We want a programmable wheeled robot kit for children from eight up: a little character with a head and two arms, which the child builds at home and then programs on the robot itself, with no phone or app. We'll sell it online, about 100,000 a year. The returns we fear are "it arrived broken" and "I built it and it doesn't work". So it has to survive a 1 m drop in its parcel, go together with one small cross-head screwdriver, and forgive mistakes. No wiring mistake may leave it running with the switch off, and holding a wheel still mustn't harm anything.

Built up, it should fit in a 160 mm cube without its pen and weigh under 400 g with batteries. It drives on tables, smooth floors and paper, at 0.2 m/s or better on fresh batteries. One hand draws the robot's path on paper with the felt pens children already own, with barrels of about 9 mm. The other carries stiff cards 1.5 mm thick. Each hand takes 15 g, and a child should be able to swap what the hands hold without tools. Arms and head stay where the child puts them, and something should light up to show that it's on. It's a 6 V toy that uses about 2 W, and it should play for 2.5 hours on one set of ordinary household batteries. It has to pass EN 71-1 and EN 62115. The battery cover must need a tool, and its screw must stay with the cover.

The factory is a toy moulder with hand assembly. They have no rubber press, and no glue on the line.

## Design

**What the brief asks of the machine**

The hard cases are a floor that only just grips, a held wheel, a wrong plug and a pen that must touch the paper lightly. At 400 g, with all the weight on two wheels and a friction of 0.8, a wheel of 36 mm radius slips at 0.4 × 9.81 / 2 × 0.8 × 0.036 = 0.057 N m. A motor that gives more than this can use all the grip there is.

**Decisions**

1. **Two driven wheels and a tail roller.** Steered wheels need another actuator, and four fixed wheels scrub in a turn and smear the drawing. Two wheels at a track of 111.4 mm turn the robot on the spot. A barrel-shaped acetal roller, 60.5 mm behind the axle, rolls straight ahead and slides sideways in turns.

2. **Right-angle gearmotors, laid fore and aft.**
   - Each is 62 mm from the case's end to the motor's back. Two in-line units of that length, end to end across the robot, plus two wheels 22.4 mm deep, make 169 mm, which is over the limit.
   - At 120:1 the bought "TT" unit gives 0.07 N m rated, above the 0.057 that the floor can take. At 48:1 it would give 0.028 and waste grip.
   - At 450°/s the wheel runs 7.85 rad/s × 36 mm = 283 mm/s.
   - The motors dip 12° toward the tail. Level, their solder tags would stand 2 mm under the sloping back; dipped, they have 7 mm for the leads.

3. **A body split left and right.** Wheel holes, shoulder pins, motor pockets and the roller's pins all point across the robot, so a mould that opens that way forms them directly. Front and back shells would need slides for them. Walls are 1.6 mm ABS. Three 2 × 16 screws close the body. They enter behind the right wheel, where they don't show, and bite over 5.4 mm in the left half's posts.

4. **A path for the push on a wheel.** A wheel slides onto the output's flats against four crush ribs, at an estimated 35 N. Alone, that push would land on the two snap hooks that hold the gearmotor. An H-shaped ABS brace fills the 41.6 mm between the two cases with 0.2 mm of play, half that of the hooks. It meets the case first and passes the push to the opposite side wall.

5. **Tyres without a rubber press.** The tyre is a plain ring, 13 × 1.8 mm, cut from cured rubber tube. Its 68.4 mm bore stretches onto a 69.6 mm floor. So slight a stretch won't stop it walking off, so it lies in a groove 0.8 mm deep.

6. **Cells on the back.**
   - A flat box of four AAA cells is 56.5 × 50.4 mm, too wide for the 41.6 mm between the gearmotors. It hangs on the slope below the keypad, where the child can reach it.
   - Four AA cells in one layer, at 16 mm pitch, need about 66 mm down the slope, and the box's lower edge would lie below the floor. AAA leaves about 8 mm.
   - The cells sit 75 mm behind the axle and put 46 × 75 / 60.5 = 57 g on the roller.
   - A 0.5 mm wire spring of 6 coils, pressed from 9 to 6.3 mm, holds each cell with about 1.5 N/mm × 2.7 mm = 4 N.

7. **The board is the control panel.** Six buttons, a slide switch and four sockets sit on a 54.4 × 43.4 mm board, at 53.5° to the floor. It slides into a 1.8 mm groove as the body closes and needs no screws.

8. **Plugs that forgive.**
   - If the battery could enter a motor's socket, it would feed the board from behind the switch. Its plug is therefore a JST PH at 2.0 mm pitch, and the others are XH at 2.5 mm.
   - An XH plug of 5.8 × 4.2 mm can't enter the PH mouth of 4.9 × 3.5 mm. The PH plug stands on the XH pins and doesn't seat.
   - A motor's socket would overdrive the LEDs. Their XH plug therefore has three ways, one of them empty: it is 8.3 mm wide, and a motor's socket opens only 5.9 mm.
   - The motor plugs are alike, and swapped they steer wrongly. The enter key, held at switch-on, is to exchange the two motors in the program, which is to remember it; that firmware isn't in the model yet.
   - Each motor has a resettable fuse that trips at 0.5 A. Both motors stalled draw 2 × 0.8 = 1.6 A at most, within the PH's 2 A, and a 1.1 A resettable fuse backs them up.

9. **Shoulders that hold, and one that lets go.**
   - Each arm's drum grips a 12.7 mm collar with two sprung pads. A 15 g card with its centre 100 mm from the shoulder needs 0.015 × 9.81 × 0.1 = 0.015 N m; I estimate 0.1 N m of friction.
   - A stiff arm would lift the pen or grind it into the paper. Two flats, 0.3 mm deep, on the right collar free the pads from -2° to 10°, so the pen rests by weight, at about 0.06 N. The tip touches down 70 mm ahead of the shoulder, so it can rise at least 70 × sin 10° = 12 mm.

10. **A pen in the hand, not through the axle.** A pen on the turning centre would draw sharp corners, but it would have to pass through the head, neck and body. In the hand it touches down about 60 mm ahead of the axle and 34 mm to the right. A turn on the spot therefore draws an arc of about 69 mm radius.

11. **Tools that lock by a quarter turn.** Claw and pen holder share one 5.4 mm peg with a small bit, like a key's. The wrist's slit passes the bit and also lets the wrist spring.

12. **A head that closes on what it carries.** Two ABS halves trap a polycarbonate visor with two red LEDs, and grip the neck's crossbar. Crush ribs and one inside latch hold them, with no glue. Closing the head takes an estimated 80 N, a lot for a child, so the factory closes it on the neck, which costs some handwork. The neck turns 30° each way against a sprung leaf in each body half.

**How the pieces are made**

- Shells, neck, arms, tools, wheels and brace: injection-moulded ABS, which 100,000 a year justifies. Walls stay thin and even, with draft.
- Visor, battery tray and lid: moulded polycarbonate, for tough translucent parts.
- Tail roller: moulded acetal, for low friction on its pins and the floor.
- Contact plates: nickel-plated steel, stamped in a progressive die, with barbs that bite into the tray.
- Springs: coiled wire, nickel plated so that they take solder.
- Board: FR4, with the controller and motor bridges, which aren't drawn, on its hidden face.
- Bought: gearmotors, LEDs, switches, connectors, screws and the brass insert.

**Leads**

- Motor leads run through a fork and out of a notch beside the board.
- The LED lead leaves the back of the head with slack for the turn.
- Battery leads are soldered inside the box and pass through an eye each.

**Order of assembly**

1. The factory solders the leads, fills the board, and fits contacts, springs and insert in the tray.
2. The factory also pushes the LEDs into the visor, seats it in the left head half, pushes that onto the neck's bar and closes the head.
3. Snap a gearmotor into each body half.
4. Lay brace, board, roller and the neck with its head in the left half, add the right half and drive three screws.
5. Fit the tyres to the wheels, then push on arms and wheels. Turn in the tools.
6. Screw the battery tray to both body halves, which also ties them together at the back.
7. Load the cells, hook in the lid and drive its screw. Push in the four plugs and add the pen.

For service, unplug the leads, pull the right wheel and remove the tray; the body then opens at its three screws.

**Check against the brief**

The model that follows still has the AAA box. The change to AA cells holds up its release.

| Target | Verdict |
|---|---|
| 160 mm cube without pen | Met as drawn: 141 wide, 137 high, 143 long at most with the arms held out. The deeper AA box must stay within the 17 mm left in length, still to be checked |
| Under 400 g | 320 g as drawn, estimated; AA cells make it 366 g, and their box is bigger, so it must be weighed |
| 0.2 m/s | Met on fresh cells: 0.28 with 6 V at the motors, a few percent less after losses. Grip on tables, smooth floors and paper is to be tested |
| 2.5 h at 6 V, 2 W | Missed at a steady 2 W: at a mean 1.2 V a cell, that takes 2 / 4.8 × 2.5 = 1.04 Ah, and an alkaline AAA gives about 0.7. Rolling takes about 0.22 A, so 0.55 Ah, to be tested. The box must take four AA cells in two layers; they add about 46 g, and length and balance have to be worked out |
| 9 mm pen, 1.5 mm card | Met for fit: the holder grips barrels thicker than 8 mm and takes up to 10 mm, and the claw's slit widens from 1 mm to over 2 mm; line quality to be tested |
| 15 g in each hand | To be tested: the card takes 0.015 N m of the shoulder's estimated 0.1, and the pen's grip is about 0.7 N against 0.15 N |
| Tools swapped by hand | To be tested |
| Arms and head keep their pose | To be tested; missed by the pen's arm from -2° to 10°, where it floats by design. Will the buyer take that for a light touch on the paper? |
| Light when on | Met: two red LEDs |
| Programmed on the robot, no phone or app | Not shown: the six buttons are drawn, but their firmware must be written and tried |
| No mistake gets past the switch | Met: the battery plug fits one socket |
| Held wheel | Fused, but not yet shown harmless: a held motor draws 0.6 A on fresh cells, just over the 0.5 A trip, and on worn cells the fuse may not trip. The motor's heat must be worked out for that case, then tested; if it is too hot, the fuse must trip lower |
| Cover needs a tool, screw stays | Met: a cross-head screw, whose 2 mm thread can't slip back through the lid's 1.6 mm hole |
| EN 71-1, EN 62115, 1 m parcel drop | To be tested |
| Built with one screwdriver by a child of eight | To be tested |

Weak spots:
- A child who swaps the motor plugs has to know of the enter key, so the building guide must show it. Whether that forgives the mistake well enough stays open until children have tried it; if it doesn't, the two motors need different plugs.
- Steps are timed, with no encoders, so distances shrink as the cells run down.
- The pen's arm floats only if its shoulder peg runs clear, so that fit has one-sided tolerances: the peg may be up to 0.08 mm thinner and its bore up to 0.08 mm wider, never the reverse. That leaves at least 5.00 - 4.96 = 0.04 mm of play, and the moulds must be tuned to it.

design.py (build123d, millimetres) builds the pieces and their assembly, and ends with product, the parts list, where each made piece names the folder of its shop programs. Its other words: bodies: what moves as one, the first standing still; joins: how the copies of a body hold; joints: a tree, each at 0 in the pose drawn; holds_by: the pair that keeps a setting, or hand, or load; loose: taken away before the rest moves; flexible: thin and springy; stops: copies that meet at the end of a range; rolls: how it runs on the floor; cables: drawn only; order: each copy with the way it comes from, and how far; show: about six seconds of the product at work; along: threaded on before the wire is fixed; prop: only held or worked on; bends: pressed aside as the other moves; yearly: how many are made in a year; spec: the ratings, loads, sizes and flows of such a product; turn: leaves its place by turning; drives: what moves each axis; tools: tool points with their payload; tolerances: datums, sizes and fits that matter, by piece. Part 1 of 3:

FILE: design.py
"""Programmable two-wheeled toy robot: moulded shells, two gearmotors, a keypad board on its back and a box of four AAA cells."""

import math
from functools import cache

from build123d import *


WALL = 1.6
DRAFT = 1.0
RIB_DRAFT = 0.6
PEG_PLAY, PEG_CRUSH, PEG_CREST, PEG_RIB_L = 0.1, 0.05, 0.1, 1.5  # a peg in the head runs clear in its socket, and four short crush ribs hold it with about 25 N
PRELOAD = 0.12  # a side: the pads of sprung friction joints are drawn so far into what they press on
LAND = 2.8  # the straight length of a seat that grips; the rest of it is drafted
SEAM, SEAM_DEPTH = 0.2, 0.5  # half the width of the groove along a seam, and its depth

# Axes; x runs across, the robot drives toward +y
WHEEL_R = 36
TRACK = 111.4
ROLLER_Y, ROLLER_R, ROLLER_L = -60.5, 9.5, 16
SHOULDER_Y, SHOULDER_Z, SHOULDER_X = -10.3, 84.7, 27.3
NECK_Y, NECK_Z = -12, 89.3
HEAD_Y, HEAD_Z = -9.8, 116.8

# The sloping back: u across, v up the slope, w out of it, from the middle of the board's window
BACK_Y, BACK_Z, BACK_SLOPE = -40.3, 70.1, 53.5
BACK = Plane((0, BACK_Y, BACK_Z), x_dir=(1, 0, 0), z_dir=(0, -math.sin(math.radians(BACK_SLOPE)), math.cos(math.radians(BACK_SLOPE))))
BACK_SECTION = Plane(BACK.origin, x_dir=BACK.y_dir, z_dir=(1, 0, 0))
WINDOW_U, WINDOW_V = 26, 20.3
RIM = 3.6
BOARD_U, BOARD_V, BOARD_T, BOARD_W = 27.2, 21.7, 1.6, -3.3
BOARD_PLAY, BOARD_CORNER, BOARD_LEAD = 0.2, 1, 0.45  # its cut corners, and the flare at the mouth of its groove
NOTCH_V, NOTCH_W = (-3.4, 4), -5.5
CLIP_V, CLIP_W, CLIP_X, CLIP_DEPTH, CLIP_SLIT = -9, -13, 24, 4.5, 1.3  # a fork inside each half pinches its motor's leads
BOX_V, BOX_W = -51, -1.1
BOX_PEG_U, BOX_PEG_V, BOX_PEG_D, BOX_PEG_L = 12.2, 6, 7.4, 2.1
BOX_SCREW_Z, BOX_THREAD_L = -0.7, 5.4  # a screw lies sunk in each peg, under the cells
RAIL_U, RAIL_V = 25, (-55, -27)  # the box bears on a rail of each body half


def back(v, w, *more):
    """y and z of a place on the back."""
    place = BACK.from_local_coords((0, v, w))
    return (place.Y, place.Z, *more)


# The body is a stack of tiers. Each has a side outline (y, z, corner radius), a flank (place along a direction, x),
# that direction's angle from y, the flank's lean toward the front, and the radius of its edge.
HULL = ([(-60, 9.2, 4), (22, 9.2, 12), (28.5, 38, 12), (22.5, 47, 20), (7, 63, 40), (-7, 75.4, 8), (-19.6, 76, 5.5), back(25.8, -7.2, 1.5), back(22.4, -3.4, 1.5), back(-55, -3.4, 7), back(-62.5, -12, 4)],
        [(34, 28.8), (20, 30.3), (0, 32.2), (-20, 33.5), (-45, 33.9), (-70, 32.6)], BACK_SLOPE, 0, 1.0)
FAIRING = ([(-57, 10.2, 5), (21, 10.2, 11), (27, 37.5, 12), (21.3, 46.3, 20), (6.2, 62.3, 40), (-7.4, 74.5, 8), (-20.1, 75.4, 4.5), back(25, -7.2, 1.5), back(-14, -4.9, 300), back(-48, -6.2, 25), back(-58.5, -13.5, 5)],
           [(34, 31.2), (22.7, 33.7), (8, 36.6), (-12, 38.6), (-30, 38.6), (-45, 37), (-70, 32)], BACK_SLOPE, 0, 1.2)
CHEEK = ([(-54, 11.3, 6), (19.5, 11.3, 10), (25, 37, 12), (19.8, 45.3, 20), (5.2, 61.2, 40), (-8, 73.4, 8), back(19.6, -13.1, 2), back(-14, -6.8, 130), back(-47, -9.5, 30), back(-57, -16.5, 6)],
         [(34, 45.3), (18.5, 46.8), (0, 47.6), (-23, 47.2), (-38, 45.3), (-48, 42.4), (-57, 38.3), (-70, 30)], BACK_SLOPE, 0.066, 1.5)
TORSO = ([(-23, 58, 4), (13, 38, 4), (25.5, 44.5, 4), (10.5, 65, 50), (-1.4, 79.5, 6), (-2.2, 92.1, 7), (-17.2, 92.1, 7), (-23, 80, 4)],
         [(30, 26.5), (70, 25.5), (100, 23.6)], 90, 0, 3.2)
# The tiers of the front
YOKE = ([(-12, 75, 3), (-0.2, 75, 3), (-1.2, 91.4, 6.5), (-12, 91.4, 3)], [(70, 16.6), (85, 16.4), (100, 16)], 90, 0, 1.0)
BREAST = ([(-3, 62, 3), (18, 41, 3), (26.4, 45.2, 3), (11.6, 65.8, 50), (-1.4, 82.6, 3), (-9, 77, 3)], [(35, 9), (60, 14), (90, 19)], 90, 0, 1.0)
SHIELD = ([(0, 62, 3), (17, 43, 3), (25.2, 48.8, 2), (12.7, 66.6, 50), (1.6, 81, 2), (-6, 76, 3)], [(40, 5), (62, 8.8), (90, 12.4)], 90, 0, 1.0)
BELT = ([(10, 36, 3), (29.2, 32, 3), (30.8, 39.5, 3), (24.6, 47.4, 3), (10, 46, 3)], [(0, 39.8), (20, 39.4), (36, 37.6)], 0, 0, 1.3)
BUMPER = ([(12, 10.8, 3), (39, 11.5, 7), (43, 21, 14), (41.6, 34, 4), (30, 37, 3), (12, 35, 3)], [(5, 36.4), (26, 35.4), (34, 33), (40, 29), (46, 21)], 0, 0, 2.2)
BELT_PANEL = ([(18, 33, 3), (30.6, 33.5, 3), (31.9, 39.7, 3), (28.6, 43.9, 1.5), (18, 42, 3)], [(30, 24), (40, 22.6), (50, 19)], 90, 0, 1.0)
NOSE = ([(30, 15, 3), (41.6, 14, 3), (44.3, 21, 15), (42.9, 34.4, 4), (30, 33, 3)], [(5, 3.6), (25, 3.5), (45, 3.3)], 90, 0, 1.0)
TIERS = (HULL, FAIRING, CHEEK, TORSO, YOKE, BREAST, SHIELD, BELT, BELT_PANEL, BUMPER, NOSE)
GILL_Y, GILL_Z, GILL_PITCH, GILL_H = (27, 39.5), 17, 4.2, 0.9
BADGE_Y, BADGE_Z, BADGE_R, BADGE_TILT = 4.9, 69.9, 7.6, 37.5
BADGE_RING, BADGE_RISE = 7.3, 4.2
SADDLE_X, ROOF_Z = 16.2, 87.6
STEM_D, STEM_L, BEAD_D = 7, 24, 9
SHELF_Z, SHELF_Y, SHELF_T = 68.4, -18, 1.2
NECK_SWING, KEY_W, KEY_R = 30, 3, 6.5
LEAF_L, LEAF_SLOT = 12, 1.2  # the shelf's back edge is a leaf spring that brakes the neck
PIN_D, PIN_BORE, PIN_END, PIN_SEAT, COLLAR_R, COLLAR_IN = 8, 5, 36.5, 6.4, 6.35, 2.4
CATCH, CATCH_L = 0.24, 2
FLOAT_AT, FLOAT_DEPTH = 3, 0.3  # two flats on the right collar free the pen's arm from -2 to 10 degrees
POSTS = [(0.5, 55), (12.5, 19.5), (-27.5, 49)]  # the body's three screws lie behind the right wheel
POST_D, POST_CORE_D, POST_SEAT, SPIGOT_D, SPIGOT_L = 6.8, 4.2, 8.3, 4.4, 2
GUSSET_X, GUSSET_R, GUSSET_T = 32, 6.5, 0.9  # four ribs stiffen the root of each post
ROLLER_PIN_D, ROLLER_PLAY = 4, 0.4
HUB_D, HUB_PLAY = 8.6, 0.5

# Bought gearmotor of the "TT" standard: x toward the motor, z along the output
DRIVE_X, DRIVE_DIP = 30.2, 12
CASE_Y, CASE_Z, CASE_CORNER = 11.2, 9.4, 3
CASE_HOLE_X, CASE_HOLE_Y, CASE_HOLE_D = 20.6, 8.75, 3
SHAFT_D, SHAFT_FLATS, SHAFT_END, JOURNAL_D = 5.4, 3.7, 18.2, 6.4
MOTOR_X, MOTOR_D, MOTOR_FLATS, MOTOR_L, CAP_L, CAP_BOSS_D = 25.8, 20, 15, 25, 5, 10
CRADLE_X, CRADLE_Z = 37, 8.6
LUG_X, LUG_W, LUG_H = 31, 3.6, 1.6
STRAP_W, STRAP_T, STRAP_R, STRAP_REACH = 13.6, 0.9, 1, MOTOR_X + MOTOR_L - LUG_X
HOOK_X, HOOK_W, HOOK_T, HOOK_Y, BARB, BARB_W = 3, 8, 1.3, CASE_Y + 0.45, 0.7, 3
POCKET_PLAY, RUNNING = 0.2, 0.2
BARB_Z = -CASE_Z - 2 * POCKET_PLAY
BRACE_L, BRACE_T, BRACE_END, BRACE_PEG_L = 2 * (DRIVE_X - CASE_Z) - POCKET_PLAY, 1.3, -5, 5
DRIVE_RIGHT = Plane((DRIVE_X, 0, WHEEL_R), x_dir=(0, -math.cos(math.radians(DRIVE_DIP)), -math.sin(math.radians(DRIVE_DIP))), z_dir=(1, 0, 0))
DRIVE_LEFT = Plane((-DRIVE_X, 0, WHEEL_R), x_dir=DRIVE_RIGHT.x_dir, z_dir=(-1, 0, 0))

# Head: outlines (x, radius) about its own x axis
SPINDLE = [(-2, 16.76), (14, 15.9), (24, 14.1), (30, 12.1), (34, 10.2), (36.6, 8.6)]
EAR_X, EAR_R, HEAD_X = 39.2, 6.9, 43.8
HEAD_ROOM = [(-2, 15.16), (14, 14.3), (24, 12.4), (30, 10.3), (34, 8.4), (38, 5.8), (41, 2.7), (42, 0)]
BROW, BROW_Z = [(-2, 17.6), (14, 16.9), (24, 15.3), (31, 12.9), (35, 10.2), (36.8, 8)], 8
CHIN, CHIN_Z = [(-2, 17.5), (14, 16.7), (24, 14.9), (29, 13.3), (33, 11)], -10.4
LEAD_ANGLE, LEAD_W, LEAD_X = 226, 3.4, 2.6
CREST = [(18.7, 0.6, 0, 0), (19.5, 3.2, -27, 1), (20.4, 9.2, -38, 1)]  # each scale's radius, and the height, tilt and sag of its lower edge
CREST_FLANK = [(-9, 2), (-3, 5), (9, 11), (16, 14.4), (24, 15.6)]
CREST_FALL = [(-2, -0.1), (7, 0.4), (16.2, 2.5)]  # how far the scales sink toward the ears
# The face, with its grille, visor and eyes
MOUTH_ANGLE, MOUTH_X, MOUTH_W, MOUTH_R = -42, 12, 10, 17.6
VISOR_WINDOW = [(0, 9.4), (18, 8.2), (29, 5.2), (34.6, 0.4), (31, -4.4), (20, -8), (12, -7), (5, -3.9), (0, -3.3)]
VISOR_Y, VISOR_T, VISOR_PLAY, VISOR_FLAT = 5, 1.4, 0.15, 13.7
FACING = Plane((0, 0, 0), x_dir=(-1, 0, 0), z_dir=(0, 1, 0))
EYE_X, EYE_Y, EYE_Z, EYE_D, EYE_DOME, LED_D = 17, 6, -0.5, 7.8, 11.2, 5
HEAD_PEG_R, HEAD_PEGS, HEAD_PEG_D, HEAD_PEG_L = 13, (100, 200), 2.4, 4
BAR_Z, BAR_D, BAR_L, NECK_POST_X, NECK_POST_T = -12.2, 3.6, 17, 4, 4.4
LATCH_X, LATCH_Y, LATCH_Z, LATCH_W, LATCH_T = 7, -13, 2.5, 6, 1.2
LATCH_BARB, LATCH_BARB_W = 0.6, 2.4

# Neck: outline (half width, height) of its oval cushion, waist and collar
CUSHION = [(12.6, 0.3), (15.4, 3), (12.8, 5.7)]
WAIST = [(8.4, 6), (8.4, 7.3)]
NECK_COLLAR = [(13.4, 7.8), (15.4, 9.2), (15, 9.6)]
NECK_OVAL = 0.63

# Arms: x outward from the drum's inner face, y along the upper arm
DRUM_R, DRUM_L, DRUM_STEP = 8.2, 16, 9.3
UPPER_ARM, FOREARM, ELBOW_ANGLE, ELBOW_R = 21, 18, 48, 6.5
LIMB_X, LIMB_W, WRIST_W, ARM_WALL = 12.6, 11.6, 9.6, 1.5
WRIST_X, WRIST_D, WRIST_L, WRIST_SLIT = 6.6, 5.4, 6, 3.4
WRIST_PINCH, WRIST_BAND = 0.06, 0.04  # a side, between the stiff cheeks of a wrist; the tools' pegs are held to plus or minus the band
BIT_H, BIT_W, BIT_L = 0.6, 3, 2  # a tool's peg has a bit like a key's, which passes the wrist's slit
ARM_POSE = -30
CLAW_ROWS = [(-4, 10.6, 9.8), (2, 10.2, 9.3), (9, 8.7, 7.6), (14, 7, 5.6), (17.5, 4.4, 3.2)]  # along it, half width, half height
JAW_ROWS = [(-3.9, 3, 6.3, 8.9), (3, 3.6, 5.8, 8.8), (10, 3.9, 4.6, 7.7), (15.5, 3.9, 3.8, 5.9), (19, 3.7, 3, 3.9), (20.6, 3.4, 1.6, 1.6)]  # along it, middle, half width, half height
CLAW_RIDGE = [(-3.95, 10, 1.2, 1.9), (2, 9.6, 1.2, 1.7), (9, 8.3, 1.1, 1.3), (13, 6.9, 0.7, 0.8)]  # along it, middle, half width, half height
CLAW_GAP, CLAW_GAP_Z = 1, 8.5  # the slit between the jaws, at its root
CLAW_WALL = 1.3
PEN_D, PEN_L, PEN_CAP_D, PEN_CAP_L, PEN_CAP_ON = 9.2, 150, 11.3, 44, 13
HOLDER_D, HOLDER_UP, HOLDER_DOWN, HOLDER_OFF, HOLDER_SLIT = 12.9, 7, 19, 8, 2
HOLDER_BORE, HOLDER_SHUT = 10, 8  # the thickest barrel that it takes, and the one that its fingers just touch
FINGER_ROOT, FINGER_ANGLE, FINGER_PAD_Z, FINGER_PAD_ANGLE = 4, 62, -14.5, 32

# Wheels: z outward from the middle of the tyre
TYRE_W, TYRE_T, TYRE_STRETCH = 13, 1.8, 1.2
RIM_IN, RIM_OUT, FLANGE_R, FLANGE_T = -7.6, 6.7, 35.6, 0.9
DISH = [(FLANGE_R - 1, 7.6), (32.6, 8.8), (27, 9.5), (17.5, 9.7), (10.6, 12.2)]
DOME_R, DOME_Z = 9.6, 14.8
PADS, FINS, SPOKES = 12, 36, 12
BORE_PLAY, HUB_CRUSH, HUB_RIB_L = 0.08, 0.06, 5  # four crush ribs in the bore hold a wheel with about 35 N

# Battery box for four IEC LR03 (AAA) cells: x along the cells, z from its floor
BOX_L, BOX_B, TRAY_H, BOX_WALL, BOX_CORNER = 56.5, 50.4, 12.4, 1.2, 1.8
CELL_D, CELL_L, CELL_PITCH = 10.3, 44.3, 12
CELL_Z = BOX_WALL + CELL_D / 2
CELL_ROWS = [CELL_PITCH * k for k in (1.5, 0.5, -0.5, -1.5)]
CONTACT_X, CONTACT_T, CONTACT_W, CONTACT_H, DOME_D, DOME_H = 26.2, 0.4, 10.4, 10.2, 1.6, 1
LINK_TOP = TRAY_H - CELL_Z - 0.1  # the lid holds the links down
TOOTH_Y, TOOTH_L, TOOTH_H = -3.4, 1.4, 0.25  # a barb on each edge of a contact bites into the tray
SOLDER_Y, SOLDER_D = LINK_TOP - 1, 0.8  # a lead is soldered to its terminal inside the box
# The coil bears within the flat of an LR03's minus contact, 4.3 across at least by IEC 60086-2; it is straight, not conical
SPRING_D, SPRING_WIRE, SPRING_FREE, SPRING_COILS = 4.6, 0.5, 9, 6
SPRING_L = 2 * (CONTACT_X - CONTACT_T) - DOME_H - CELL_L
LID_SCREW_L, LID_THREAD_L, LID_NECK_D = 8, 3.4, 1.4  # the lid's screw is necked, and its thread draws back into the lid's ear
INSERT_D, INSERT_L, EAR_FOOT = 3, 3, 2.6
LID_EAR_X, LID_EAR_R, LID_EAR_DROP = 31.2, 3.3, LID_SCREW_L - LID_THREAD_L
LOOP_X, LOOP_W = -31.4, 14.6
LEAD_EYE_X, LEAD_EYE_Y, LEAD_EYE_R = -30.3, 12.3, 2.3
LID_RIBS_X, LID_RIB_L = (-10.8, 13.8), 8.8

# Keypad: places on the board (u, v), and the holes of each kind of part
KEY_PITCH_U, KEY_PITCH_V = 9.3, 8
KEYS = {"enter": (0, 0), "forward": (0, KEY_PITCH_V), "back": (0, -KEY_PITCH_V), "left": (-KEY_PITCH_U, 0), "right": (KEY_PITCH_U, 0), "program": (16.8, 14.7)}
KEY_HOLES, KEY_HOLE_D, KEY_SIZE, KEY_H, KEY_TRAVEL = [(s * 3.25, t * 2.25) for s in (1, -1) for t in (1, -1)], 1.1, 6, 3.5, 0.25
SWITCH_AT, SWITCH_SIZE, SWITCH_TRAVEL = (-17.3, 17), (12.4, 5.4, 5.6), 3
SWITCH_HOLES, SWITCH_HOLE_D = [(u, 0) for u in (-5.8, -3, 0, 3, 5.8)], 1.2
SOCKETS = {"lights": (0, 16.4, 0), "left": (-21.8, 0, 90), "right": (21.8, 0, -90), "battery": (16.4, -16.2, 0)}
SOCKET_PITCH, SOCKET_HOLE_D, SOCKET_SIZE, SOCKET_OFF, PLUG_TOP = 2.5, 1, (7.4, 5.75, 7), -0.5, 8.6  # JST XH
PH_PITCH, PH_HOLE_D, PH_SIZE, PH_OFF, PH_PLUG_TOP = 2, 0.75, (5.9, 4.5, 6), -0.55, 8
PH_WALL, PH_FLOOR, PH_PIN = 0.5, 1.5, 0.5
LEAD_D = 1.4


def slope(angle):
    return math.tan(math.radians(angle))


def turns(corners):
    """Each corner with its radius, the directions into and out of it, and the angle that the outline turns there."""
    points = [Vector(a, b) for a, b, _ in corners]
    for k, (point, corner) in enumerate(zip(points, corners)):
        into, out = (point - points[k - 1]).normalized(), (points[(k + 1) % len(points)] - point).normalized()
        yield point, corner[2], into, out, math.atan2(into.cross(out).Z, into.dot(out))


def inset(corners, by):
    """An anticlockwise outline, moved inward."""
    moved = []
    for point, radius, into, out, turn in turns(corners):
        point += Vector(0, 0, 1).cross(into + out) * (by / (1 + into.dot(out)))
        moved.append((point.X, point.Y, radius and max(radius - math.copysign(1, turn) * by, 0.3)))
    return moved


def outline(corners, z=0):
    """The wire round corners (x, y, radius)."""
    arcs, lift = [], Vector(0, 0, z)
    for point, radius, into, out, turn in turns(corners):
        reach = radius * math.tan(abs(turn) / 2)
        arcs.append((point - into * reach + lift, into, point + out * reach + lift))
    edges = []
    for before, (start, way, end) in zip(arcs[-1:] + arcs, arcs):
        edges.append(Edge.make_line(before[2], start))
        if (end - start).length > 1e-6:
            edges.append(Edge.make_tangent_arc(start, way, end))
    return Wire(edges)


def rectangle(x0, x1, y0, y1, radius=0):
    (x0, x1), (y0, y1) = sorted((x0, x1)), sorted((y0, y1))
    return [(x0, y0, radius), (x1, y0, radius), (x1, y1, radius), (x0, y1, radius)]


def drafted(corners, root, tip, plane=Plane.XY, draft=RIB_DRAFT):
    """A prism along the plane's normal that has the outline at its tip and grows toward its root."""
    ends = [outline(inset(corners, -abs(tip - root) * slope(draft)), root), outline(corners, tip)]
    return Solid.make_loft([plane * wire for wire in ends], ruled=True)


def pin(at, d, root, tip, plane=Plane.XY, draft=RIB_DRAFT):
    """A round pin along the plane's normal, d across at its tip."""
    foot = Plane(plane.from_local_coords((*at, root)), x_dir=plane.x_dir, z_dir=plane.z_dir * math.copysign(1, tip - root))
    length = abs(tip - root)
    return Solid.make_cone(d / 2 + length * slope(draft), d / 2, length, foot) if draft else Solid.make_cylinder(d / 2, length, foot)


def block(x0, x1, y0, y1, z0, z1, plane=Plane.XY):
    return drafted(rectangle(x0, x1, y0, y1), z0, z1, plane, 0)


def outside(flank, origin, angle, lean=0, by=0):
    """All that lies beyond a flank in x."""
    along = Vector(0, math.cos(math.radians(angle)), math.sin(math.radians(angle)))
    sweep = Vector(1, 0, 0).cross(along) + Vector(lean, 0, 0)
    points = [origin + along * s + Vector(x - by, 0, 0) - sweep * 150 for s, x in flank]
    far = [points[-1], points[-1] + Vector(80, 0, 0), points[0] + Vector(80, 0, 0), points[0]]
    return Solid.extrude(Face(Wire([Edge.make_spline(points), *Wire.make_polygon(far, close=False).edges()])), sweep * 300)


def rounded_end(prism, beyond, edge):
    """The prism cut off at a flank, with that edge rounded."""
    with BuildPart() as part:
        add(prism)
        add(beyond, mode=Mode.SUBTRACT)
        if edge:
            fillet(max(part.faces(), key=lambda face: face.normal_at().X * face.area).edges(), edge)
    return part.part


def tier_outline(tier, by, x):
    return inset(tier[0], by - (max(x for _, x in tier[1]) - x) * slope(DRAFT))


def tier_solid(tier, by):
    _, flank, angle, lean, edge = tier
    end = max(x for _, x in flank) + 1
    beyond = outside(flank, BACK.origin if angle == BACK_SLOPE else Vector(), angle, lean, by)
    return rounded_end(drafted(tier_outline(tier, by, end), -7, end, Plane.YZ, DRAFT), beyond, edge - by if edge - by > 0.9 else 0)


@cache
def body_form(by):
    """The right half of the body as one solid, its skin moved inward."""
    with BuildPart() as form:
        add([tier_solid(tier, by) for tier in TIERS])
        with Locations(Location((-0.4, BADGE_Y, BADGE_Z), (0, 90, 0))):
            Sphere(BADGE_R - by, rotation=(0, 0, 20))
        if by:
            add(drafted(rectangle(-30, 10, ROOF_Z + WALL - by - 0.3, 100), 40, -10, Plane.YZ), mode=Mode.SUBTRACT)
    return form.part


def rim():
    """The raised frame round the board."""
    u, v, lean = WINDOW_U + RIM, WINDOW_V + RIM, (WINDOW_U + RIM) * slope(RIB_DRAFT)
    with BuildPart() as frame:
        with BuildSketch(Plane(BACK.from_local_coords((0, 0, lean)), x_dir=BACK.x_dir - BACK.z_dir * slope(RIB_DRAFT), z_dir=BACK.z_dir + BACK.x_dir * slope(RIB_DRAFT))):
            add(Face(outline([(-4, -v - lean, 0), (u, -v, 2.6), (u, v, 2.6), (-4, v + lean, 0)])))
        extrude(amount=-7)
        fillet(frame.faces().sort_by(Axis(BACK.origin, BACK.z_dir))[-1].edges(), 1)
    return frame.part


def badge_ring():
    """The bead round the dome on the chest."""
    chest = Plane((-0.4, BADGE_Y, BADGE_Z), x_dir=(-1, 0, 0), z_dir=(0, math.cos(math.radians(BADGE_TILT)), math.sin(math.radians(BADGE_TILT)))).offset(BADGE_RISE)
    with BuildPart() as ring:
        with BuildSketch(Plane(chest.origin, x_dir=chest.x_dir, z_dir=-chest.y_dir)):
            add(Face(outline([(0, -1.6, 0), (BADGE_RING + 1, -0.9, 0.8), (BADGE_RING + 1, 0.9, 0.8), (0, 1.6, 0)])))
        revolve(axis=Axis(chest.origin, chest.z_dir))
    return ring.part


def window_opening(low, high):
    """The opening in the rim, between two heights above the back."""
    with BuildPart() as opening:
        add(drafted(rectangle(-WINDOW_V, WINDOW_V, low, high), -1, WINDOW_U, BACK_SECTION))
        fillet([edge for edge in opening.faces().sort_by(Axis.X)[-1].edges() if abs((edge % 0).dot(BACK.z_dir)) > 0.9], 1)
    return opening.part


def board_window():
    """The window and the groove under the rim, whose mouth flares to find the board."""
    top = BOARD_W + BOARD_T + BOARD_PLAY
    groove = rectangle(-BOARD_V - BOARD_PLAY, BOARD_V + BOARD_PLAY, BOARD_W, top)
    flare = [outline(rectangle(-BOARD_V - grow, BOARD_V + grow, BOARD_W - sink, top + grow - BOARD_PLAY), x) for x, grow, sink in ((-1, 2 * BOARD_LEAD + 0.3, 0.6), (3, 0.3, 0.1))]
    return window_opening(-8, 3).fuse(drafted(groove, -1, BOARD_U + BOARD_PLAY, BACK_SECTION), Solid.make_loft([BACK_SECTION * wire for wire in flare], ruled=True))


def lead_notch():
    return drafted(rectangle(*NOTCH_V, NOTCH_W, 4, 0.6), 50, WINDOW_U - 1.5, BACK_SECTION, DRAFT)


def roller_well():
    return pin((ROLLER_Y, ROLLER_R), 2 * ROLLER_R + 1.6, -1, ROLLER_L / 2 + ROLLER_PLAY, Plane.YZ, 3)


def saddle(height=6, behind=11):
    """The seat of the neck's cushion between the shoulders."""
    floor = NECK_Z + 0.15
    return drafted([(-1, floor - 0.2, 0), (SADDLE_X, floor, 2.5), (SADDLE_X + height / 4, floor + height, 0), (-1, floor + height, 0)], -3, behind - NECK_Y, Plane.XZ, 0)


def hook_windows():
    """The steel that forms the hooks' barbs comes through these windows in the side wall."""
    half = BARB_W / 2 + 0.2
    ends = lambda s: [outline(rectangle(HOOK_X - half - grow, HOOK_X + half + grow, s * (HOOK_Y - 1.6 - grow), s * (HOOK_Y + 0.05 + grow / 5)), z) for z, grow in ((BARB_Z, 0), (20, (20 - BARB_Z) * slope(3)))]
    return [Solid.make_loft([DRIVE_RIGHT * wire for wire in ends(s)], ruled=True) for s in (1, -1)]


def post_cores():
    return [pin(at, POST_CORE_D, 50, POST_SEAT, Plane.YZ) for at in POSTS]


def side_holes():
    """The holes for the wheel's hub and the arm's peg."""
    shoulder = (SHOULDER_Y, SHOULDER_Z)
    return [pin((0, WHEEL_R), HUB_D + 2 * HUB_PLAY, 50, DRIVE_X + CASE_Z - 1, Plane.YZ), eye(shoulder, PIN_BORE, PIN_END + 1, PIN_END - PIN_SEAT, Plane.YZ), countersink(shoulder, PIN_BORE, PIN_END, -1, Plane.YZ)]


def bead_room():
    """Behind the shoulder pin's eye."""
    return pin((SHOULDER_Y, SHOULDER_Z), PIN_BORE + 2 * CATCH + 0.2, -1, PIN_END - PIN_SEAT, Plane.YZ)


def box_seat():
    """A rail and a collar on the back, for the battery box."""
    return [drafted(rectangle(RAIL_U - 0.6, RAIL_U + 0.6, *RAIL_V), -4.6, BOX_W, BACK, DRAFT), pin((BOX_PEG_U, BOX_V + BOX_PEG_V), BOX_PEG_D + 2.6, -4, BOX_W - 0.3, BACK, DRAFT)]


def box_socket():
    """The seat of a peg of the battery box, and the pilot hole for its screw."""
    at, floor, d = (BOX_PEG_U, BOX_V + BOX_PEG_V), BOX_W - BOX_PEG_L, BOX_PEG_D + 0.4
    return pin(at, d, BOX_W, floor, BACK, DRAFT).fuse(pin(at, 1.5, floor + 0.1, floor - BOX_THREAD_L - 0.3, BACK))


def lead_clip():
    """It stands on the side wall, and its slit opens toward the seam."""
    slit = rectangle(CLIP_V - 3, CLIP_V + 3, CLIP_W - CLIP_SLIT / 2, CLIP_W + CLIP_SLIT / 2)
    with BuildPart() as clip:
        add(drafted(rectangle(CLIP_V - 0.6, CLIP_V + 0.6, CLIP_W - 3, CLIP_W + 3), 50, CLIP_X, BACK_SECTION))
        add([drafted(slit, CLIP_X - 1, CLIP_X + CLIP_DEPTH, BACK_SECTION), drafted(slit, CLIP_X - 0.1, CLIP_X + 1, BACK_SECTION, 30)], mode=Mode.SUBTRACT)
    return clip.part


@cache
def body_room():
    """The room inside a body half, less what stands in it."""
    side, seat, peg_v = CASE_Y + POCKET_PLAY, CASE_Z, BOX_V + BOX_PEG_V
    with BuildPart() as room:
        add(body_form(WALL))
        # Posts, and the shelf that holds the neck's stem
        add([pin(at, POST_D, 50, 0, Plane.YZ) for at in POSTS], mode=Mode.SUBTRACT)
        for at in POSTS:
            foot = Plane((0, *at), x_dir=DRIVE_RIGHT.x_dir, z_dir=(1, 0, 0))
            add([drafted(rectangle(-a, a, -b, b), 50, GUSSET_X, foot) for a, b in ((GUSSET_R, GUSSET_T / 2), (GUSSET_T / 2, GUSSET_R))], mode=Mode.SUBTRACT)
        add(drafted(rectangle(SHELF_Y, 20, SHELF_Z - SHELF_T / 2, SHELF_Z + SHELF_T / 2), 50, 0, Plane.YZ), mode=Mode.SUBTRACT)
        # The rib that takes a screw of the battery box, and the fork for the motor's leads
        add(drafted(rectangle(peg_v - 2, peg_v + 2, BOX_W - BOX_PEG_L - BOX_THREAD_L, 0, 1.2), 50, BOX_PEG_U - 2.4, BACK_SECTION), mode=Mode.SUBTRACT)
        add(lead_clip(), mode=Mode.SUBTRACT)
        # The gearmotor's pocket: three seats, walls all round and two snap hooks
        add([drafted(rectangle(x, x + 1.2, -6, 6), 20, seat, DRIVE_RIGHT) for x in (-9, 16, 23)], mode=Mode.SUBTRACT)
        add(drafted(rectangle(-side - 1.3, -side, -6, 6), 20, 2, DRIVE_RIGHT), mode=Mode.SUBTRACT)
        add([drafted(rectangle(MOTOR_X + 0.3, MOTOR_X + 1.6, s * 4, s * 8), 20, seat - 0.7, DRIVE_RIGHT) for s in (1, -1)], mode=Mode.SUBTRACT)
        for s in (1, -1):
            add([drafted(rectangle(*ends, s * side, s * (side + 1.2)), 20, -3, DRIVE_RIGHT) for ends in ((-8.5, -3.5), (13, 24))], mode=Mode.SUBTRACT)
            add(drafted(rectangle(HOOK_X - HOOK_W / 2, HOOK_X + HOOK_W / 2, s * HOOK_Y, s * (HOOK_Y + HOOK_T)), 20, BARB_Z - 2.8, DRIVE_RIGHT), mode=Mode.SUBTRACT)
            barb = [(HOOK_Y + 0.3, BARB_Z), (CASE_Y - BARB, BARB_Z), (CASE_Y - BARB, BARB_Z - 0.6), (HOOK_Y + 0.3, BARB_Z - 2.7)]
            with BuildSketch(Plane(DRIVE_RIGHT.from_local_coords((HOOK_X, 0, 0)), x_dir=DRIVE_RIGHT.y_dir * s, z_dir=DRIVE_RIGHT.x_dir * s)):
                Polygon(*barb, align=None)
            extrude(amount=BARB_W / 2, both=True, mode=Mode.SUBTRACT)
    return room.part


@cache
def body_blank():
    """The right body half, without its screw holes and without the battery box's seat."""
    with BuildPart() as half:
        add(body_form(0))
        # Rim round the board, ring round the badge, gills, shoulder pin
        add(rim())
        add(badge_ring())
        for k in range(4):
            z = GILL_Z + k * GILL_PITCH
            add(rounded_end(drafted(rectangle(*GILL_Y, z - 1, z + 1, 0.9), 20, 40, Plane.YZ, 0), outside(BUMPER[1], Vector(), 0, 0, -GILL_H), 0))
        add(lead_in_peg((SHOULDER_Y, SHOULDER_Z), 2 * COLLAR_R, 20, SHOULDER_X + COLLAR_IN, Plane.YZ, draft=DRAFT))
        add(pin((SHOULDER_Y, SHOULDER_Z), PIN_D, SHOULDER_X - 1, PIN_END, Plane.YZ))
        # The groove along the seam, and the land on which the halves meet
        split(bisect_by=Plane.YZ.offset(SEAM), keep=Keep.TOP)
        with BuildSketch(Plane.YZ):
            add([Face(outline(tier_outline(tier, SEAM_DEPTH, 0))) for tier in TIERS])
            with Locations((BADGE_Y, BADGE_Z)):
                Circle(BADGE_R - SEAM_DEPTH)
            Polygon(*(back(v, w) for v in (-WINDOW_V - RIM, WINDOW_V + RIM) for w in ((-SEAM_DEPTH, -6) if v < 0 else (-6, -SEAM_DEPTH))), align=None)
        extrude(amount=SEAM)
        add(body_room(), mode=Mode.SUBTRACT)
        add([board_window(), saddle(), roller_well(), bead_room()], mode=Mode.SUBTRACT)
        add([lead_notch(), *hook_windows(), *post_cores(), *side_holes()], mode=Mode.SUBTRACT)
        # The roller's pin, with its root along the floor
        add(lead_in_peg((ROLLER_Y, ROLLER_R), ROLLER_PIN_D - 0.2, ROLLER_L / 2 + ROLLER_PLAY + 0.5, 0.4, Plane.YZ, 0.8, RIB_DRAFT))
        add(Solid.make_cone(ROLLER_PIN_D / 2 + 0.3, 1.2, 24, Plane((ROLLER_L / 2 + ROLLER_PLAY - 0.15, ROLLER_Y, ROLLER_R), z_dir=(1, 0, slope(3.4)))))
        # Seats of the neck's stem: the lower one is set back against the shelf's leaf, and its notch stops the neck's key
        add(pin((0, NECK_Y), STEM_D + 0.2, ROOF_Z - 2, NECK_Z + 1, draft=0), mode=Mode.SUBTRACT)
        leaf = NECK_Y - STEM_D / 2 + PRELOAD + LEAF_L * slope(RIB_DRAFT)
        add(drafted(rectangle(leaf, leaf + LEAF_SLOT, SHELF_Z - 2, SHELF_Z + 2), -1, LEAF_L, Plane.YZ), mode=Mode.SUBTRACT)
        add(pin((0, NECK_Y - 0.2), STEM_D + 0.1, SHELF_Z - 2, SHELF_Z + 2, draft=0) & block(-5, 5, leaf + LEAF_SLOT / 2, 0, 0, NECK_Z), mode=Mode.SUBTRACT)
        with BuildSketch(Plane((0, NECK_Y, SHELF_Z), x_dir=(math.sin(math.radians(NECK_SWING)), math.cos(math.radians(NECK_SWING)), 0), z_dir=(0, 0, 1))):
            Polygon((0, -KEY_W / 2), (KEY_R + 0.6, -KEY_W / 2), (KEY_R + 0.6, 1.5), (KEY_R, 4.5), (0, 1), align=None)
        extrude(amount=2, both=True, mode=Mode.SUBTRACT)
    return half.part


def collar_flats():
    """In its drawing pose the arm's pads stand clear over these flats, so that the pen rests on the paper by the weight of arm and pen, 0.06 N, and follows it."""
    shoulder = Plane(Location((0, SHOULDER_Y, SHOULDER_Z), (ARM_POSE + FLOAT_AT, 0, 0)) * Plane.YZ.location)
    return [drafted(rectangle(-3, 3, s * (COLLAR_R - FLOAT_DEPTH - 0.01), s * (COLLAR_R + 0.6)), SHOULDER_X + COLLAR_IN + 1, SHOULDER_X - 0.6, shoulder) for s in (1, -1)]


def make_body_right():
    """The half with the spigots and the screws' heads."""
    with BuildPart() as half:
        add(body_blank())
        add([*box_seat(), *(lead_in_peg(at, SPIGOT_D, 0, -SPIGOT_L, Plane.YZ, 0.5) for at in POSTS)])
        add([box_socket(), *collar_flats(), *(pin(at, 2.2, -SPIGOT_L - 1, POST_SEAT + 0.1, Plane.YZ) for at in POSTS)], mode=Mode.SUBTRACT)
    return half.part


def body_left_blank():
    """The left half, still lying on the right."""
    with BuildPart() as half:
        add(body_blank())
        add(box_seat())
        add(box_socket(), mode=Mode.SUBTRACT)
        add([pin(at, SPIGOT_D + RUNNING, -1, SPIGOT_L + 0.3, Plane.YZ) for at in POSTS], mode=Mode.SUBTRACT)
        add([pin(at, 1.5, 0, POST_SEAT + 0.1, Plane.YZ) for at in POSTS], mode=Mode.SUBTRACT)
    return half.part


def lead_in_peg(at, d, root, tip, plane=Plane.XY, lead=0.4, draft=0):
    """A peg with a chamfered tip."""
    neck = tip - math.copysign(lead, tip - root)
    return pin(at, d, root, neck, plane, draft).fuse(pin(at, d - 2 * lead, neck, tip, plane, 45))


def ribbed_peg(at, d, root, tip, plane=Plane.XY):
    """A peg for a socket of that diameter. It tapers to its tip, and four crush ribs at its root take up the scatter of both mouldings."""
    way, core, ridge = math.copysign(1, tip - root), d - PEG_PLAY, d / 2 + PEG_CRUSH + PEG_CREST / 2
    land = root + way * LAND
    square = lambda r: [(at[0] + r * a, at[1] + r * b, 0) for a, b in ((1, 0), (0, 1), (-1, 0), (0, -1))]
    ribs = [plane * outline(square(r), z) for r, z in ((ridge, root), (ridge, root + way * PEG_RIB_L), (core / 2 - 0.05, land))]
    ribs = Solid.make_loft(ribs, ruled=True) & pin(at, d + 2 * PEG_CRUSH, root, land, plane, 0)
    return pin(at, core, root, land, plane, 0).fuse(pin(at, core - 2 * abs(tip - land) * slope(12), land, tip, plane, 12), ribs)


def press_socket(at, d, mouth, floor, plane=Plane.XY):
    """The hole for such a peg, with a chamfered mouth."""
    way, tapered = math.copysign(1, floor - mouth), abs(floor - mouth) - LAND
    land = floor - way * max(tapered, 0)
    hole = pin(at, d, mouth, land, plane, 0).fuse(countersink(at, d, mouth, way, plane))
    return hole.fuse(pin(at, d - 2 * tapered * slope(2), land, floor, plane, 2)) if tapered > 0 else hole


def countersink(at, d, mouth, way, plane=Plane.XY):
    return pin(at, d, mouth - way * 0.1, mouth + way * 0.3, plane, 35)


def eye(at, d, mouth, back_of_eye, plane=Plane.XY):
    """The bore of a friction pivot: it narrows from its mouth to a land at its back."""
    land = back_of_eye + math.copysign(LAND, mouth - back_of_eye)
    return pin(at, d, land, back_of_eye, plane, 0).fuse(pin(at, d, mouth, land, plane, DRAFT))


def padded(bore, width, plane=Plane.XY):
    """A bore with two flat pads, which are so far apart along the plane's y."""
    return bore & drafted(rectangle(-20, 20, -width / 2, width / 2), -40, 40, plane, 0)


def bayonet(plane=Plane.XY):
    """A tool's peg, along -z from its shoulder, with the bit on +y."""
    behind_eye = -WRIST_L - RUNNING
    end = behind_eye - BIT_L
    bit = pin((0, 0), WRIST_D + 2 * BIT_H, behind_eye, end + 0.4, plane, 0) & block(-BIT_W / 2, BIT_W / 2, 0, WRIST_D, end, 0, plane)
    land = pin((0, 0), WRIST_D, behind_eye + LAND, behind_eye, plane, 0)
    return land.fuse(pin((0, 0), WRIST_D, 0, behind_eye + LAND, plane), pin((0, 0), WRIST_D - 2 * BIT_L * slope(12), behind_eye, end, plane, 12), bit)


def make_body_left():
    with BuildPart() as half:
        add(body_left_blank())
        mirror(about=Plane.YZ, mode=Mode.REPLACE)
    return half.part


@cache
def spindle(points):
    """A solid about x whose outline runs through the points (x, radius)."""
    with BuildPart() as solid:
        with BuildSketch():
            with BuildLine():
                Spline(*points)
                Polyline(*dict.fromkeys([points[0], (points[0][0], 0), (points[-1][0], 0), points[-1]]))
            make_face()
        revolve(axis=Axis.X)
    return solid.part


def head_plate(points, z, side):
    """A raised plate on the head: what lies of a spindle above (1) or below (-1) a height."""
    with BuildPart() as plate:
        add(spindle(tuple(points)))
        split(bisect_by=Plane((0, 0, z), z_dir=(-slope(3), 0, side)), keep=Keep.TOP)
    return plate.part


def crest_scale(radius, z, tilt, sag, by):
    """One of the crest's overlapping scales. In front it ends in the visor's window, so that the face below stays smooth."""
    sections = []
    for (x, fall), droop in zip(CREST_FALL, (0, sag, 1.6 * sag)):
        with BuildSketch() as side:
            with Locations(Rot(Z=-90)):
                Circle(radius - fall)
            with Locations(Location((0, z + fall / 2 - droop), tilt)):
                Rectangle(60, 60, align=(Align.CENTER, Align.MIN), mode=Mode.INTERSECT)
            fillet(side.vertices(), 4 - fall / 2)
        sections.append(Plane.YZ.offset(x) * side.wire())
    with BuildPart() as plate:
        add(rounded_end(Solid.make_loft(sections), outside(CREST_FLANK, Vector(), 90, 0, by), 1.6))
        split(bisect_by=Plane.XY, keep=Keep.TOP)
    return plate.part


def crest_room(by=0):
    """The crest is cored from inside."""
    return drafted(inset([(-9.5, 9, 0), (9.5, 9, 0), (7.6, 15.4, 3), (0, 18.2, 12), (-7.6, 15.4, 3)], -by), -1, 10 + by, Plane.YZ, 2)


def radial(angle):
    """A section of the head whose first axis points outward at an angle from its front."""
    return Plane((0, 0, 0), x_dir=(0, math.cos(math.radians(angle)), math.sin(math.radians(angle))), z_dir=(1, 0, 0))


def visor_window():
    """The opening for the visor, which a slide forms."""
    ends = []
    for y, grow in ((VISOR_Y + 0.5, 1), (VISOR_Y + 40, 1.09)):
        half = [Vector(x * grow, y, z * (3 * grow - 2)) for x, z in VISOR_WINDOW]
        curve = Edge.make_spline(half, tangents=[(1, 0, 0), (-1, 0, 0)])
        ends.append(Wire([curve, *Wire.make_polygon([half[-1], half[-1] - Vector(6, 0, 0), half[0] - Vector(6, 0, 0), half[0]], close=False).edges()]))
    return Solid.make_loft(ends, ruled=True)

def head_notches():
    """The openings along the seam, for the neck and for the lead."""
    neck = drafted(rectangle(NECK_Y - HEAD_Y - NECK_POST_T / 2 - 0.1, NECK_Y - HEAD_Y + NECK_POST_T / 2 + 0.1, -20, BAR_Z), -1, NECK_POST_X + 0.1, Plane.YZ, 3)
    return [neck, drafted(rectangle(13, 20, -LEAD_W / 2, LEAD_W / 2, 0.5), -1, LEAD_X, radial(LEAD_ANGLE), 3)]


@cache
def head_skin():
    with BuildPart() as skin:
        with BuildSketch():
            with BuildLine():
                Spline(*SPINDLE)
                ThreePointArc(SPINDLE[-1], (EAR_X - 0.9, EAR_R + 1.3), (EAR_X, EAR_R))
                Spline((EAR_X, EAR_R), (HEAD_X - 1.8, 4.4), (HEAD_X, 0), tangents=[(1, -0.55), (0, -1)])
                Polyline((HEAD_X, 0), (SPINDLE[0][0], 0), SPINDLE[0])
            make_face()
        revolve(axis=Axis.X)
        add([head_plate(BROW, BROW_Z, 1), head_plate(CHIN, CHIN_Z, -1)])
        for k, scale_sizes in enumerate(CREST):
            add(crest_scale(*scale_sizes, 0.08 * k))
        # The grille under the visor, with its three bars
        add(rounded_end(drafted(rectangle(10, MOUTH_R, -MOUTH_W / 2, MOUTH_W / 2, 2.2), -2, MOUTH_X + 1, radial(MOUTH_ANGLE), DRAFT), block(MOUTH_X, 30, -30, 30, -30, 30), 2))
        for k in (-1, 0, 1):
            add(rounded_end(drafted(rectangle(15, MOUTH_R + 0.6, 2.4 * k - 0.7, 2.4 * k + 0.7, 0.6), -2, MOUTH_X, radial(MOUTH_ANGLE), DRAFT), block(MOUTH_X - 2.5, 30, -30, 30, -30, 30), 0.5))
    return skin.part


def latch_finger(start):
    """The way of the steel that reaches through the visor's window and frees the latch, from start outward."""
    half = LATCH_BARB_W / 2 + 0.2
    return drafted(rectangle(start, 24, LATCH_Z - half, LATCH_Z + half), -45, 16, Plane.XZ)


def latch_loop():
    """The right half's loop; its legs run on as ribs along the wall."""
    low, high, inner = LATCH_Z - LATCH_W / 2, LATCH_Z + LATCH_W / 2, LATCH_Y + LATCH_T
    with BuildPart() as loop:
        add(drafted(rectangle(LATCH_Y, inner, low, high), 30, -LATCH_X - 2.2, Plane.YZ))
        add(drafted(rectangle(-20, inner - 0.5, low - 0.05, high + 0.05), 30, 0.3, Plane.YZ))
        add(latch_finger(-LATCH_X - RUNNING), mode=Mode.SUBTRACT)
    return loop.part


def latch_barb():
    """The left half's barb, with its ramp toward the seam."""
    crest = LATCH_Y + LATCH_BARB
    side = [(1.5, -15.5, 0), (LATCH_X, -15.5, 0), (LATCH_X, crest, 0), (LATCH_X - 0.6, crest, 0)]
    return drafted(side, -10, 10, draft=0) & drafted(rectangle(-20, 0, LATCH_Z - LATCH_BARB_W / 2 + 0.1, LATCH_Z + LATCH_BARB_W / 2 - 0.1), LATCH_X + 1, 1, Plane.YZ, DRAFT)


def head_blank(pegs):
    """A head half, lying on the right and still without the visor's window; the right one has the pegs and the loop."""
    bar = (NECK_Y - HEAD_Y, BAR_Z)
    with BuildPart() as room:
        add([spindle(tuple(HEAD_ROOM)), crest_room()])
        # Ledges behind the visor, a fin behind the LED's flange, the socket of the neck's bar, posts
        add([drafted(rectangle(VISOR_Y - 1.3, VISOR_Y - 0.25, s * 11.6, s * 18), 30, 0, Plane.YZ) for s in (1, -1)], mode=Mode.SUBTRACT)
        add(drafted(rectangle(-2.5, EYE_Y - 1.3, EYE_Z - 2.7, EYE_Z - 1.5), 44, EYE_X - 2.5, Plane.YZ), mode=Mode.SUBTRACT)
        add(pin(bar, BAR_D + 2, 40, NECK_POST_X + 0.1, Plane.YZ), mode=Mode.SUBTRACT)
        post = HEAD_PEG_D / 2 + (0.3 if pegs else 1)
        add([drafted(rectangle(HEAD_PEG_R - post, 20, -post, post, post - 0.05), 30, 0, radial(angle)) for angle in HEAD_PEGS], mode=Mode.SUBTRACT)
        add(latch_loop() if pegs else latch_barb(), mode=Mode.SUBTRACT)
    with BuildPart() as half:
        add(head_skin())
        split(bisect_by=Plane.YZ.offset(SEAM), keep=Keep.TOP)
        add(pin((0, 0), 2 * (SPINDLE[0][1] - SEAM_DEPTH), 0, SEAM, Plane.YZ, 0))
        add(room.part, mode=Mode.SUBTRACT)
        add(head_notches(), mode=Mode.SUBTRACT)
        if pegs:
            add(latch_loop() & block(-20, 0.25, -20, 0, -20, 20))
        add([press_socket(bar, BAR_D, NECK_POST_X + 0.1, BAR_L / 2 + 0.5, Plane.YZ), pin(bar, 2.2, BAR_L / 2, 22, Plane.YZ, DRAFT)], mode=Mode.SUBTRACT)
        for angle in HEAD_PEGS:
            if pegs:
                add(ribbed_peg((HEAD_PEG_R, 0), HEAD_PEG_D, 0, -HEAD_PEG_L, radial(angle)))
            else:
                add(press_socket((HEAD_PEG_R, 0), HEAD_PEG_D, 0, 11, radial(angle)), mode=Mode.SUBTRACT)
    return half.part


def make_head_right():
    with BuildPart() as half:
        add(head_blank(True))
        add(visor_window(), mode=Mode.SUBTRACT)
    return half.part


def make_head_left():
    with BuildPart() as half:
        add(head_blank(False))
        add(visor_window(), mode=Mode.SUBTRACT)
        mirror(about=Plane.YZ, mode=Mode.REPLACE)
    return half.part


def visor_form(by):
    """The spindle that lies so far inside the head's wall."""
    half = [(x - by * (x / HEAD_ROOM[-1][0]) ** 3 * 0.9, r - by * (1 - 0.55 * (x / HEAD_ROOM[-1][0]) ** 3)) for x, r in HEAD_ROOM[1:-1]]
    tip = HEAD_ROOM[-1][0] - by
    return spindle(((-tip, 0), *((-x, r) for x, r in half[::-1]), (0, HEAD_ROOM[0][1] - 0.15 - by), *half, (tip, 0)))


def led_seats():
    """Seats for 5 mm LEDs, whose tips look out of the visor; the head's fins keep them in."""
    d, eyes = LED_D + 0.1, [(s * EYE_X, EYE_Z) for s in (1, -1)]
    return [eye(at, d, EYE_Y - 1, EYE_DOME, FACING).fuse(pin(at, d, EYE_DOME + 4, EYE_DOME, FACING, 8)) for at in eyes]


def make_visor():
    with BuildPart() as hollow:
        add(visor_form(VISOR_PLAY + VISOR_T))
        add([pin((s * EYE_X, EYE_Z), EYE_D, 16, EYE_Y, FACING) for s in (1, -1)], mode=Mode.SUBTRACT)
    with BuildPart() as visor:
        add(visor_form(VISOR_PLAY))
        split(bisect_by=FACING.offset(VISOR_Y), keep=Keep.TOP)
        # A flat leaves room for the gate's vestige
        split(bisect_by=Plane.XY.offset(-VISOR_FLAT), keep=Keep.TOP)
        add(hollow.part, mode=Mode.SUBTRACT)
        add(led_seats(), mode=Mode.SUBTRACT)
    return visor.part


def neck_pockets():
    """What a slide cores out of the neck from below: the stem, and the cushion and the waist on each side of it."""
    cushion, waist = [(10.8, 1.2), (8.6, 3.8), (5, 5.7), (1.6, 6.3), (1.6, 5.1), (2.3, 5.1), (5.2, 2)], [(7.1, 1.5), (5.4, 1.8)]
    top = NECK_COLLAR[-1][1] - 1.6
    pocket = Part() + [drafted([(x, y, 0) for x, y in quarter + [(x, -y) for x, y in quarter[::-1]]], root, tip) for quarter, root, tip in ((cushion, -STEM_L - 10, CUSHION[-1][1] - 1.5), (waist, 2, top))]
    return [pocket, pocket.mirror(Plane.YZ), pin((0, 0), STEM_D - 3.6, -STEM_L - 10, top)]


def neck_blank():
    bar_z = HEAD_Z + BAR_Z - NECK_Z
    with BuildPart() as neck:
        with BuildSketch(Plane.XZ):
            with BuildLine():
                ThreePointArc(*CUSHION)
                Polyline(CUSHION[-1], *WAIST)
                Spline(WAIST[-1], *NECK_COLLAR[:2], tangents=[(1, 0.06), (1, 1)])
                Polyline(*NECK_COLLAR[1:], (0, NECK_COLLAR[-1][1] + 0.3), (0, CUSHION[0][1] - 0.2), CUSHION[0])
            make_face()
        revolve(axis=Axis.Z)
        scale(by=(1, NECK_OVAL, 1), about=(0, 0, 0))
        # Stem with the collars above and below the body's roof, its key and its bead
        add(pin((0, 0), STEM_D, 1, -STEM_L + 1, draft=0))
        add(pin((0, 0), BEAD_D - 0.2, 1, 0.05, draft=0))
        add(pin((0, 0), BEAD_D + 0.6, ROOF_Z - NECK_Z - 0.7, ROOF_Z - NECK_Z - 2.1, draft=0))
        add(pin((0, 0), BEAD_D, SHELF_Z - NECK_Z - SHELF_T / 2 - 0.6, -STEM_L, draft=0))
        add(drafted(rectangle(-KEY_W / 2, KEY_W / 2, -STEM_L + 0.5, SHELF_Z - NECK_Z + 2), 0, -KEY_R, Plane.XZ, 0))
        # Post and the bar that the head closes on
        add(block(-NECK_POST_X, NECK_POST_X, -NECK_POST_T / 2, NECK_POST_T / 2, WAIST[-1][1], bar_z + BAR_D / 2 + 0.4))
        add([ribbed_peg((0, bar_z), BAR_D, s * NECK_POST_X, s * BAR_L / 2, Plane.YZ) for s in (1, -1)])
    return neck.part


def make_neck():
    with BuildPart() as neck:
        add(neck_blank())
        add(neck_pockets(), mode=Mode.SUBTRACT)
    return neck.part


def forearm_plane(along=0):
    """In the arm: z along the forearm from its end, x as the arm's."""
    way = Vector(0, math.cos(math.radians(ELBOW_ANGLE)), math.sin(math.radians(ELBOW_ANGLE)))
    return Plane(Vector(WRIST_X, UPPER_ARM, 0) + way * (FOREARM + along), x_dir=(1, 0, 0), z_dir=way)


def link(start, end, w0, w1, radius=0):
    """The outline of a limb between two points."""
    start, end = Vector(*start), Vector(*end)
    side = Vector(0, 0, 1).cross(end - start).normalized() / 2
    return [(p.X, p.Y, radius) for p in (start - side * w0, end - side * w1, end + side * w1, start + side * w0)]


def capped(solid, edge):
    """The solid with the edge of its outer face rounded."""
    with BuildPart() as part:
        add(solid)
        fillet(part.faces().sort_by(Axis.X)[-1].edges(), edge)
    return part.part


def drum(by, root):
    """A shoulder drum, its skin moved inward."""
    if by:
        return pin((0, 0), 2 * (DRUM_R - 0.4 - by), root, DRUM_L - by, Plane.YZ, DRAFT)
    with BuildPart() as part:
        add(pin((0, 0), 2 * DRUM_R - 0.2, root, DRUM_STEP, Plane.YZ, DRAFT))
        add(capped(pin((0, 0), 2 * DRUM_R - 0.7, DRUM_STEP, DRUM_L, Plane.YZ, DRAFT), 1.6))
        add([Solid.make_torus(r, 0.5, Plane.YZ.offset(DRUM_L + 0.15)) for r in (2.4, 5)], mode=Mode.SUBTRACT)
    return part.part


def peg_core():
    """The bore and the slit of a shoulder's peg."""
    return pin((0, 0), 2.4, -20, DRUM_L - ARM_WALL, Plane.YZ).fuse(drafted(rectangle(-0.75, 0.75, -4, 4), -20, PIN_END - SHOULDER_X - 0.9, Plane.YZ))


def shoulder_peg():
    """The split peg inside a drum: it goes through the body's hollow pin, and a bead on each leg catches behind it until a hand pulls the arm off."""
    stop, r = PIN_END - SHOULDER_X + RUNNING / 2, (PIN_BORE - 0.04) / 2
    seat, crest = stop - PIN_SEAT - RUNNING, r + CATCH
    with BuildPart() as peg:
        with BuildSketch():
            Polygon((seat, 0), (seat, r), (seat - 0.3, crest), (seat - 0.6, crest), (seat - CATCH_L + 0.3, r - 0.3), (seat - CATCH_L + 0.3, 0), align=None)
        revolve(axis=Axis.X)
        add(block(-1, stop, -4, 4, -1.6, 1.6), mode=Mode.INTERSECT)
        add([lead_in_peg((0, 0), 2 * r, stop, seat - CATCH_L, Plane.YZ, 0.5), pin((0, 0), PIN_BORE + 1.8, DRUM_L - 1, stop, Plane.YZ)])
        add(peg_core(), mode=Mode.SUBTRACT)
    return peg.part


def drum_pads():
    """The drum is open toward the upper arm, so it springs: these two pads press on the body's collar."""
    crest = COLLAR_R - PRELOAD + 0.03
    return [drafted(rectangle(-1.5, 1.5, s * crest, s * (crest + 0.9)), DRUM_L - 1, 0, Plane.YZ) for s in (1, -1)]


def arm_form(by):
    elbow, wrist = (UPPER_ARM, 0), forearm_plane(ARM_WALL - WRIST_L if by else 0).origin
    root = -1 if by else 0
    limbs = [drafted(inset(link((0, 0), elbow, LIMB_W + 1, LIMB_W - 0.6, 1.6), by), root, LIMB_X - by, Plane.YZ, DRAFT),
             drafted(inset(link(elbow, (wrist.Y, wrist.Z), LIMB_W - 0.4, WRIST_W + bool(by) * 0.6, 1.6), by), root, LIMB_X - 0.3 - by, Plane.YZ, DRAFT),
             pin(elbow, 2 * (ELBOW_R - by) - 0.4, root, LIMB_X + 0.7 - by, Plane.YZ, DRAFT)]
    with BuildPart() as form:
        add([drum(by, root), *(limbs if by else (capped(limb, 1.4) for limb in limbs))])
        if not by:
            # The elbow's ringed boss, the forearm's cuff and the upper arm's two bands
            add(capped(pin(elbow, 7, LIMB_X, LIMB_X + 1.6, Plane.YZ, 3), 0.7))
            add(Solid.make_torus(1.6, 0.5, Plane((LIMB_X + 1.75, *elbow), z_dir=(1, 0, 0))), mode=Mode.SUBTRACT)
            cuff = [(end.Y, end.Z) for end in (forearm_plane(along - FOREARM).origin for along in (5, 8.5))]
            add(capped(drafted(link(*cuff, LIMB_W, LIMB_W - 0.3, 0.9), 0, LIMB_X + 0.2, Plane.YZ, DRAFT), 0.7))
            add([capped(drafted(rectangle(y, y + 1.4, -LIMB_W / 2 - 0.6, LIMB_W / 2 + 0.6, 0.6), 0, LIMB_X + 0.4, Plane.YZ, RIB_DRAFT), 0.5) for y in (9.6, 12.2)])
    return form.part


def wrist_socket():
    """The wrist's two cheeks spring apart, and each presses on the tool's peg with a pad."""
    wrist, d = forearm_plane(), WRIST_D + 0.1
    land = padded(pin((0, 0), d, LAND - WRIST_L, -WRIST_L - 0.3, wrist, 0), WRIST_D - 2 * WRIST_PINCH, wrist)
    return land.fuse(pin((0, 0), d, 0, LAND - WRIST_L, wrist, DRAFT), countersink((0, 0), d, 0, -1, wrist), pin((0, 0), WRIST_D + 2, 30, -RUNNING / 2, wrist, DRAFT))


def wrist_slit():
    """The way of a tool's bit, which also lets the eye spring."""
    ends = [forearm_plane(along).origin for along in (-WRIST_L - 1, 2)]
    return drafted(link(*((p.Y, p.Z) for p in ends), WRIST_SLIT, WRIST_SLIT), -1, WRIST_X, Plane.YZ, DRAFT)


@cache
def arm_blank():
    with BuildPart() as arm:
        add(arm_form(0))
        add([arm_form(ARM_WALL), wrist_slit()], mode=Mode.SUBTRACT)
        add([shoulder_peg(), *drum_pads()])
    return arm.part


def make_arm_right():
    with BuildPart() as arm:
        add(arm_blank())
        add(wrist_socket(), mode=Mode.SUBTRACT)
    return arm.part


def make_arm_left():
    with BuildPart() as arm:
        add(make_arm_right())
        mirror(about=Plane.YZ, mode=Mode.REPLACE)
    return arm.part


def pod(rows, power=2.15):
    """A smooth solid along z through full ovals (z, middle in x, half width, half height)."""
    spread = lambda c: math.copysign(abs(c) ** (2 / power), c)
    angles = [math.radians(15 + 30 * k) for k in range(12)]
    return Solid.make_loft([Wire([Edge.make_spline([Vector(x + a * spread(math.cos(t)), b * spread(math.sin(t)), z) for t in angles], periodic=True, parameters=list(range(13)))]) for z, x, a, b in rows])


def claw_room(by):
    rows = [(z, 0, a - by, b - by) for z, a, b in CLAW_ROWS[:-1]]
    return pod([(rows[0][0] - 1, *rows[0][1:]), *rows[1:], (CLAW_ROWS[-1][0] - by, 0, 5.5 - by, 4.4 - by)])


def claw_notch():
    """The V that opens the claw's cuff above and below."""
    return drafted([(-5.2, CLAW_ROWS[0][0] - 2, 0), (5.2, CLAW_ROWS[0][0] - 2, 0), (0, 5, 0.5)], -12, 12, Plane.XZ, 0)
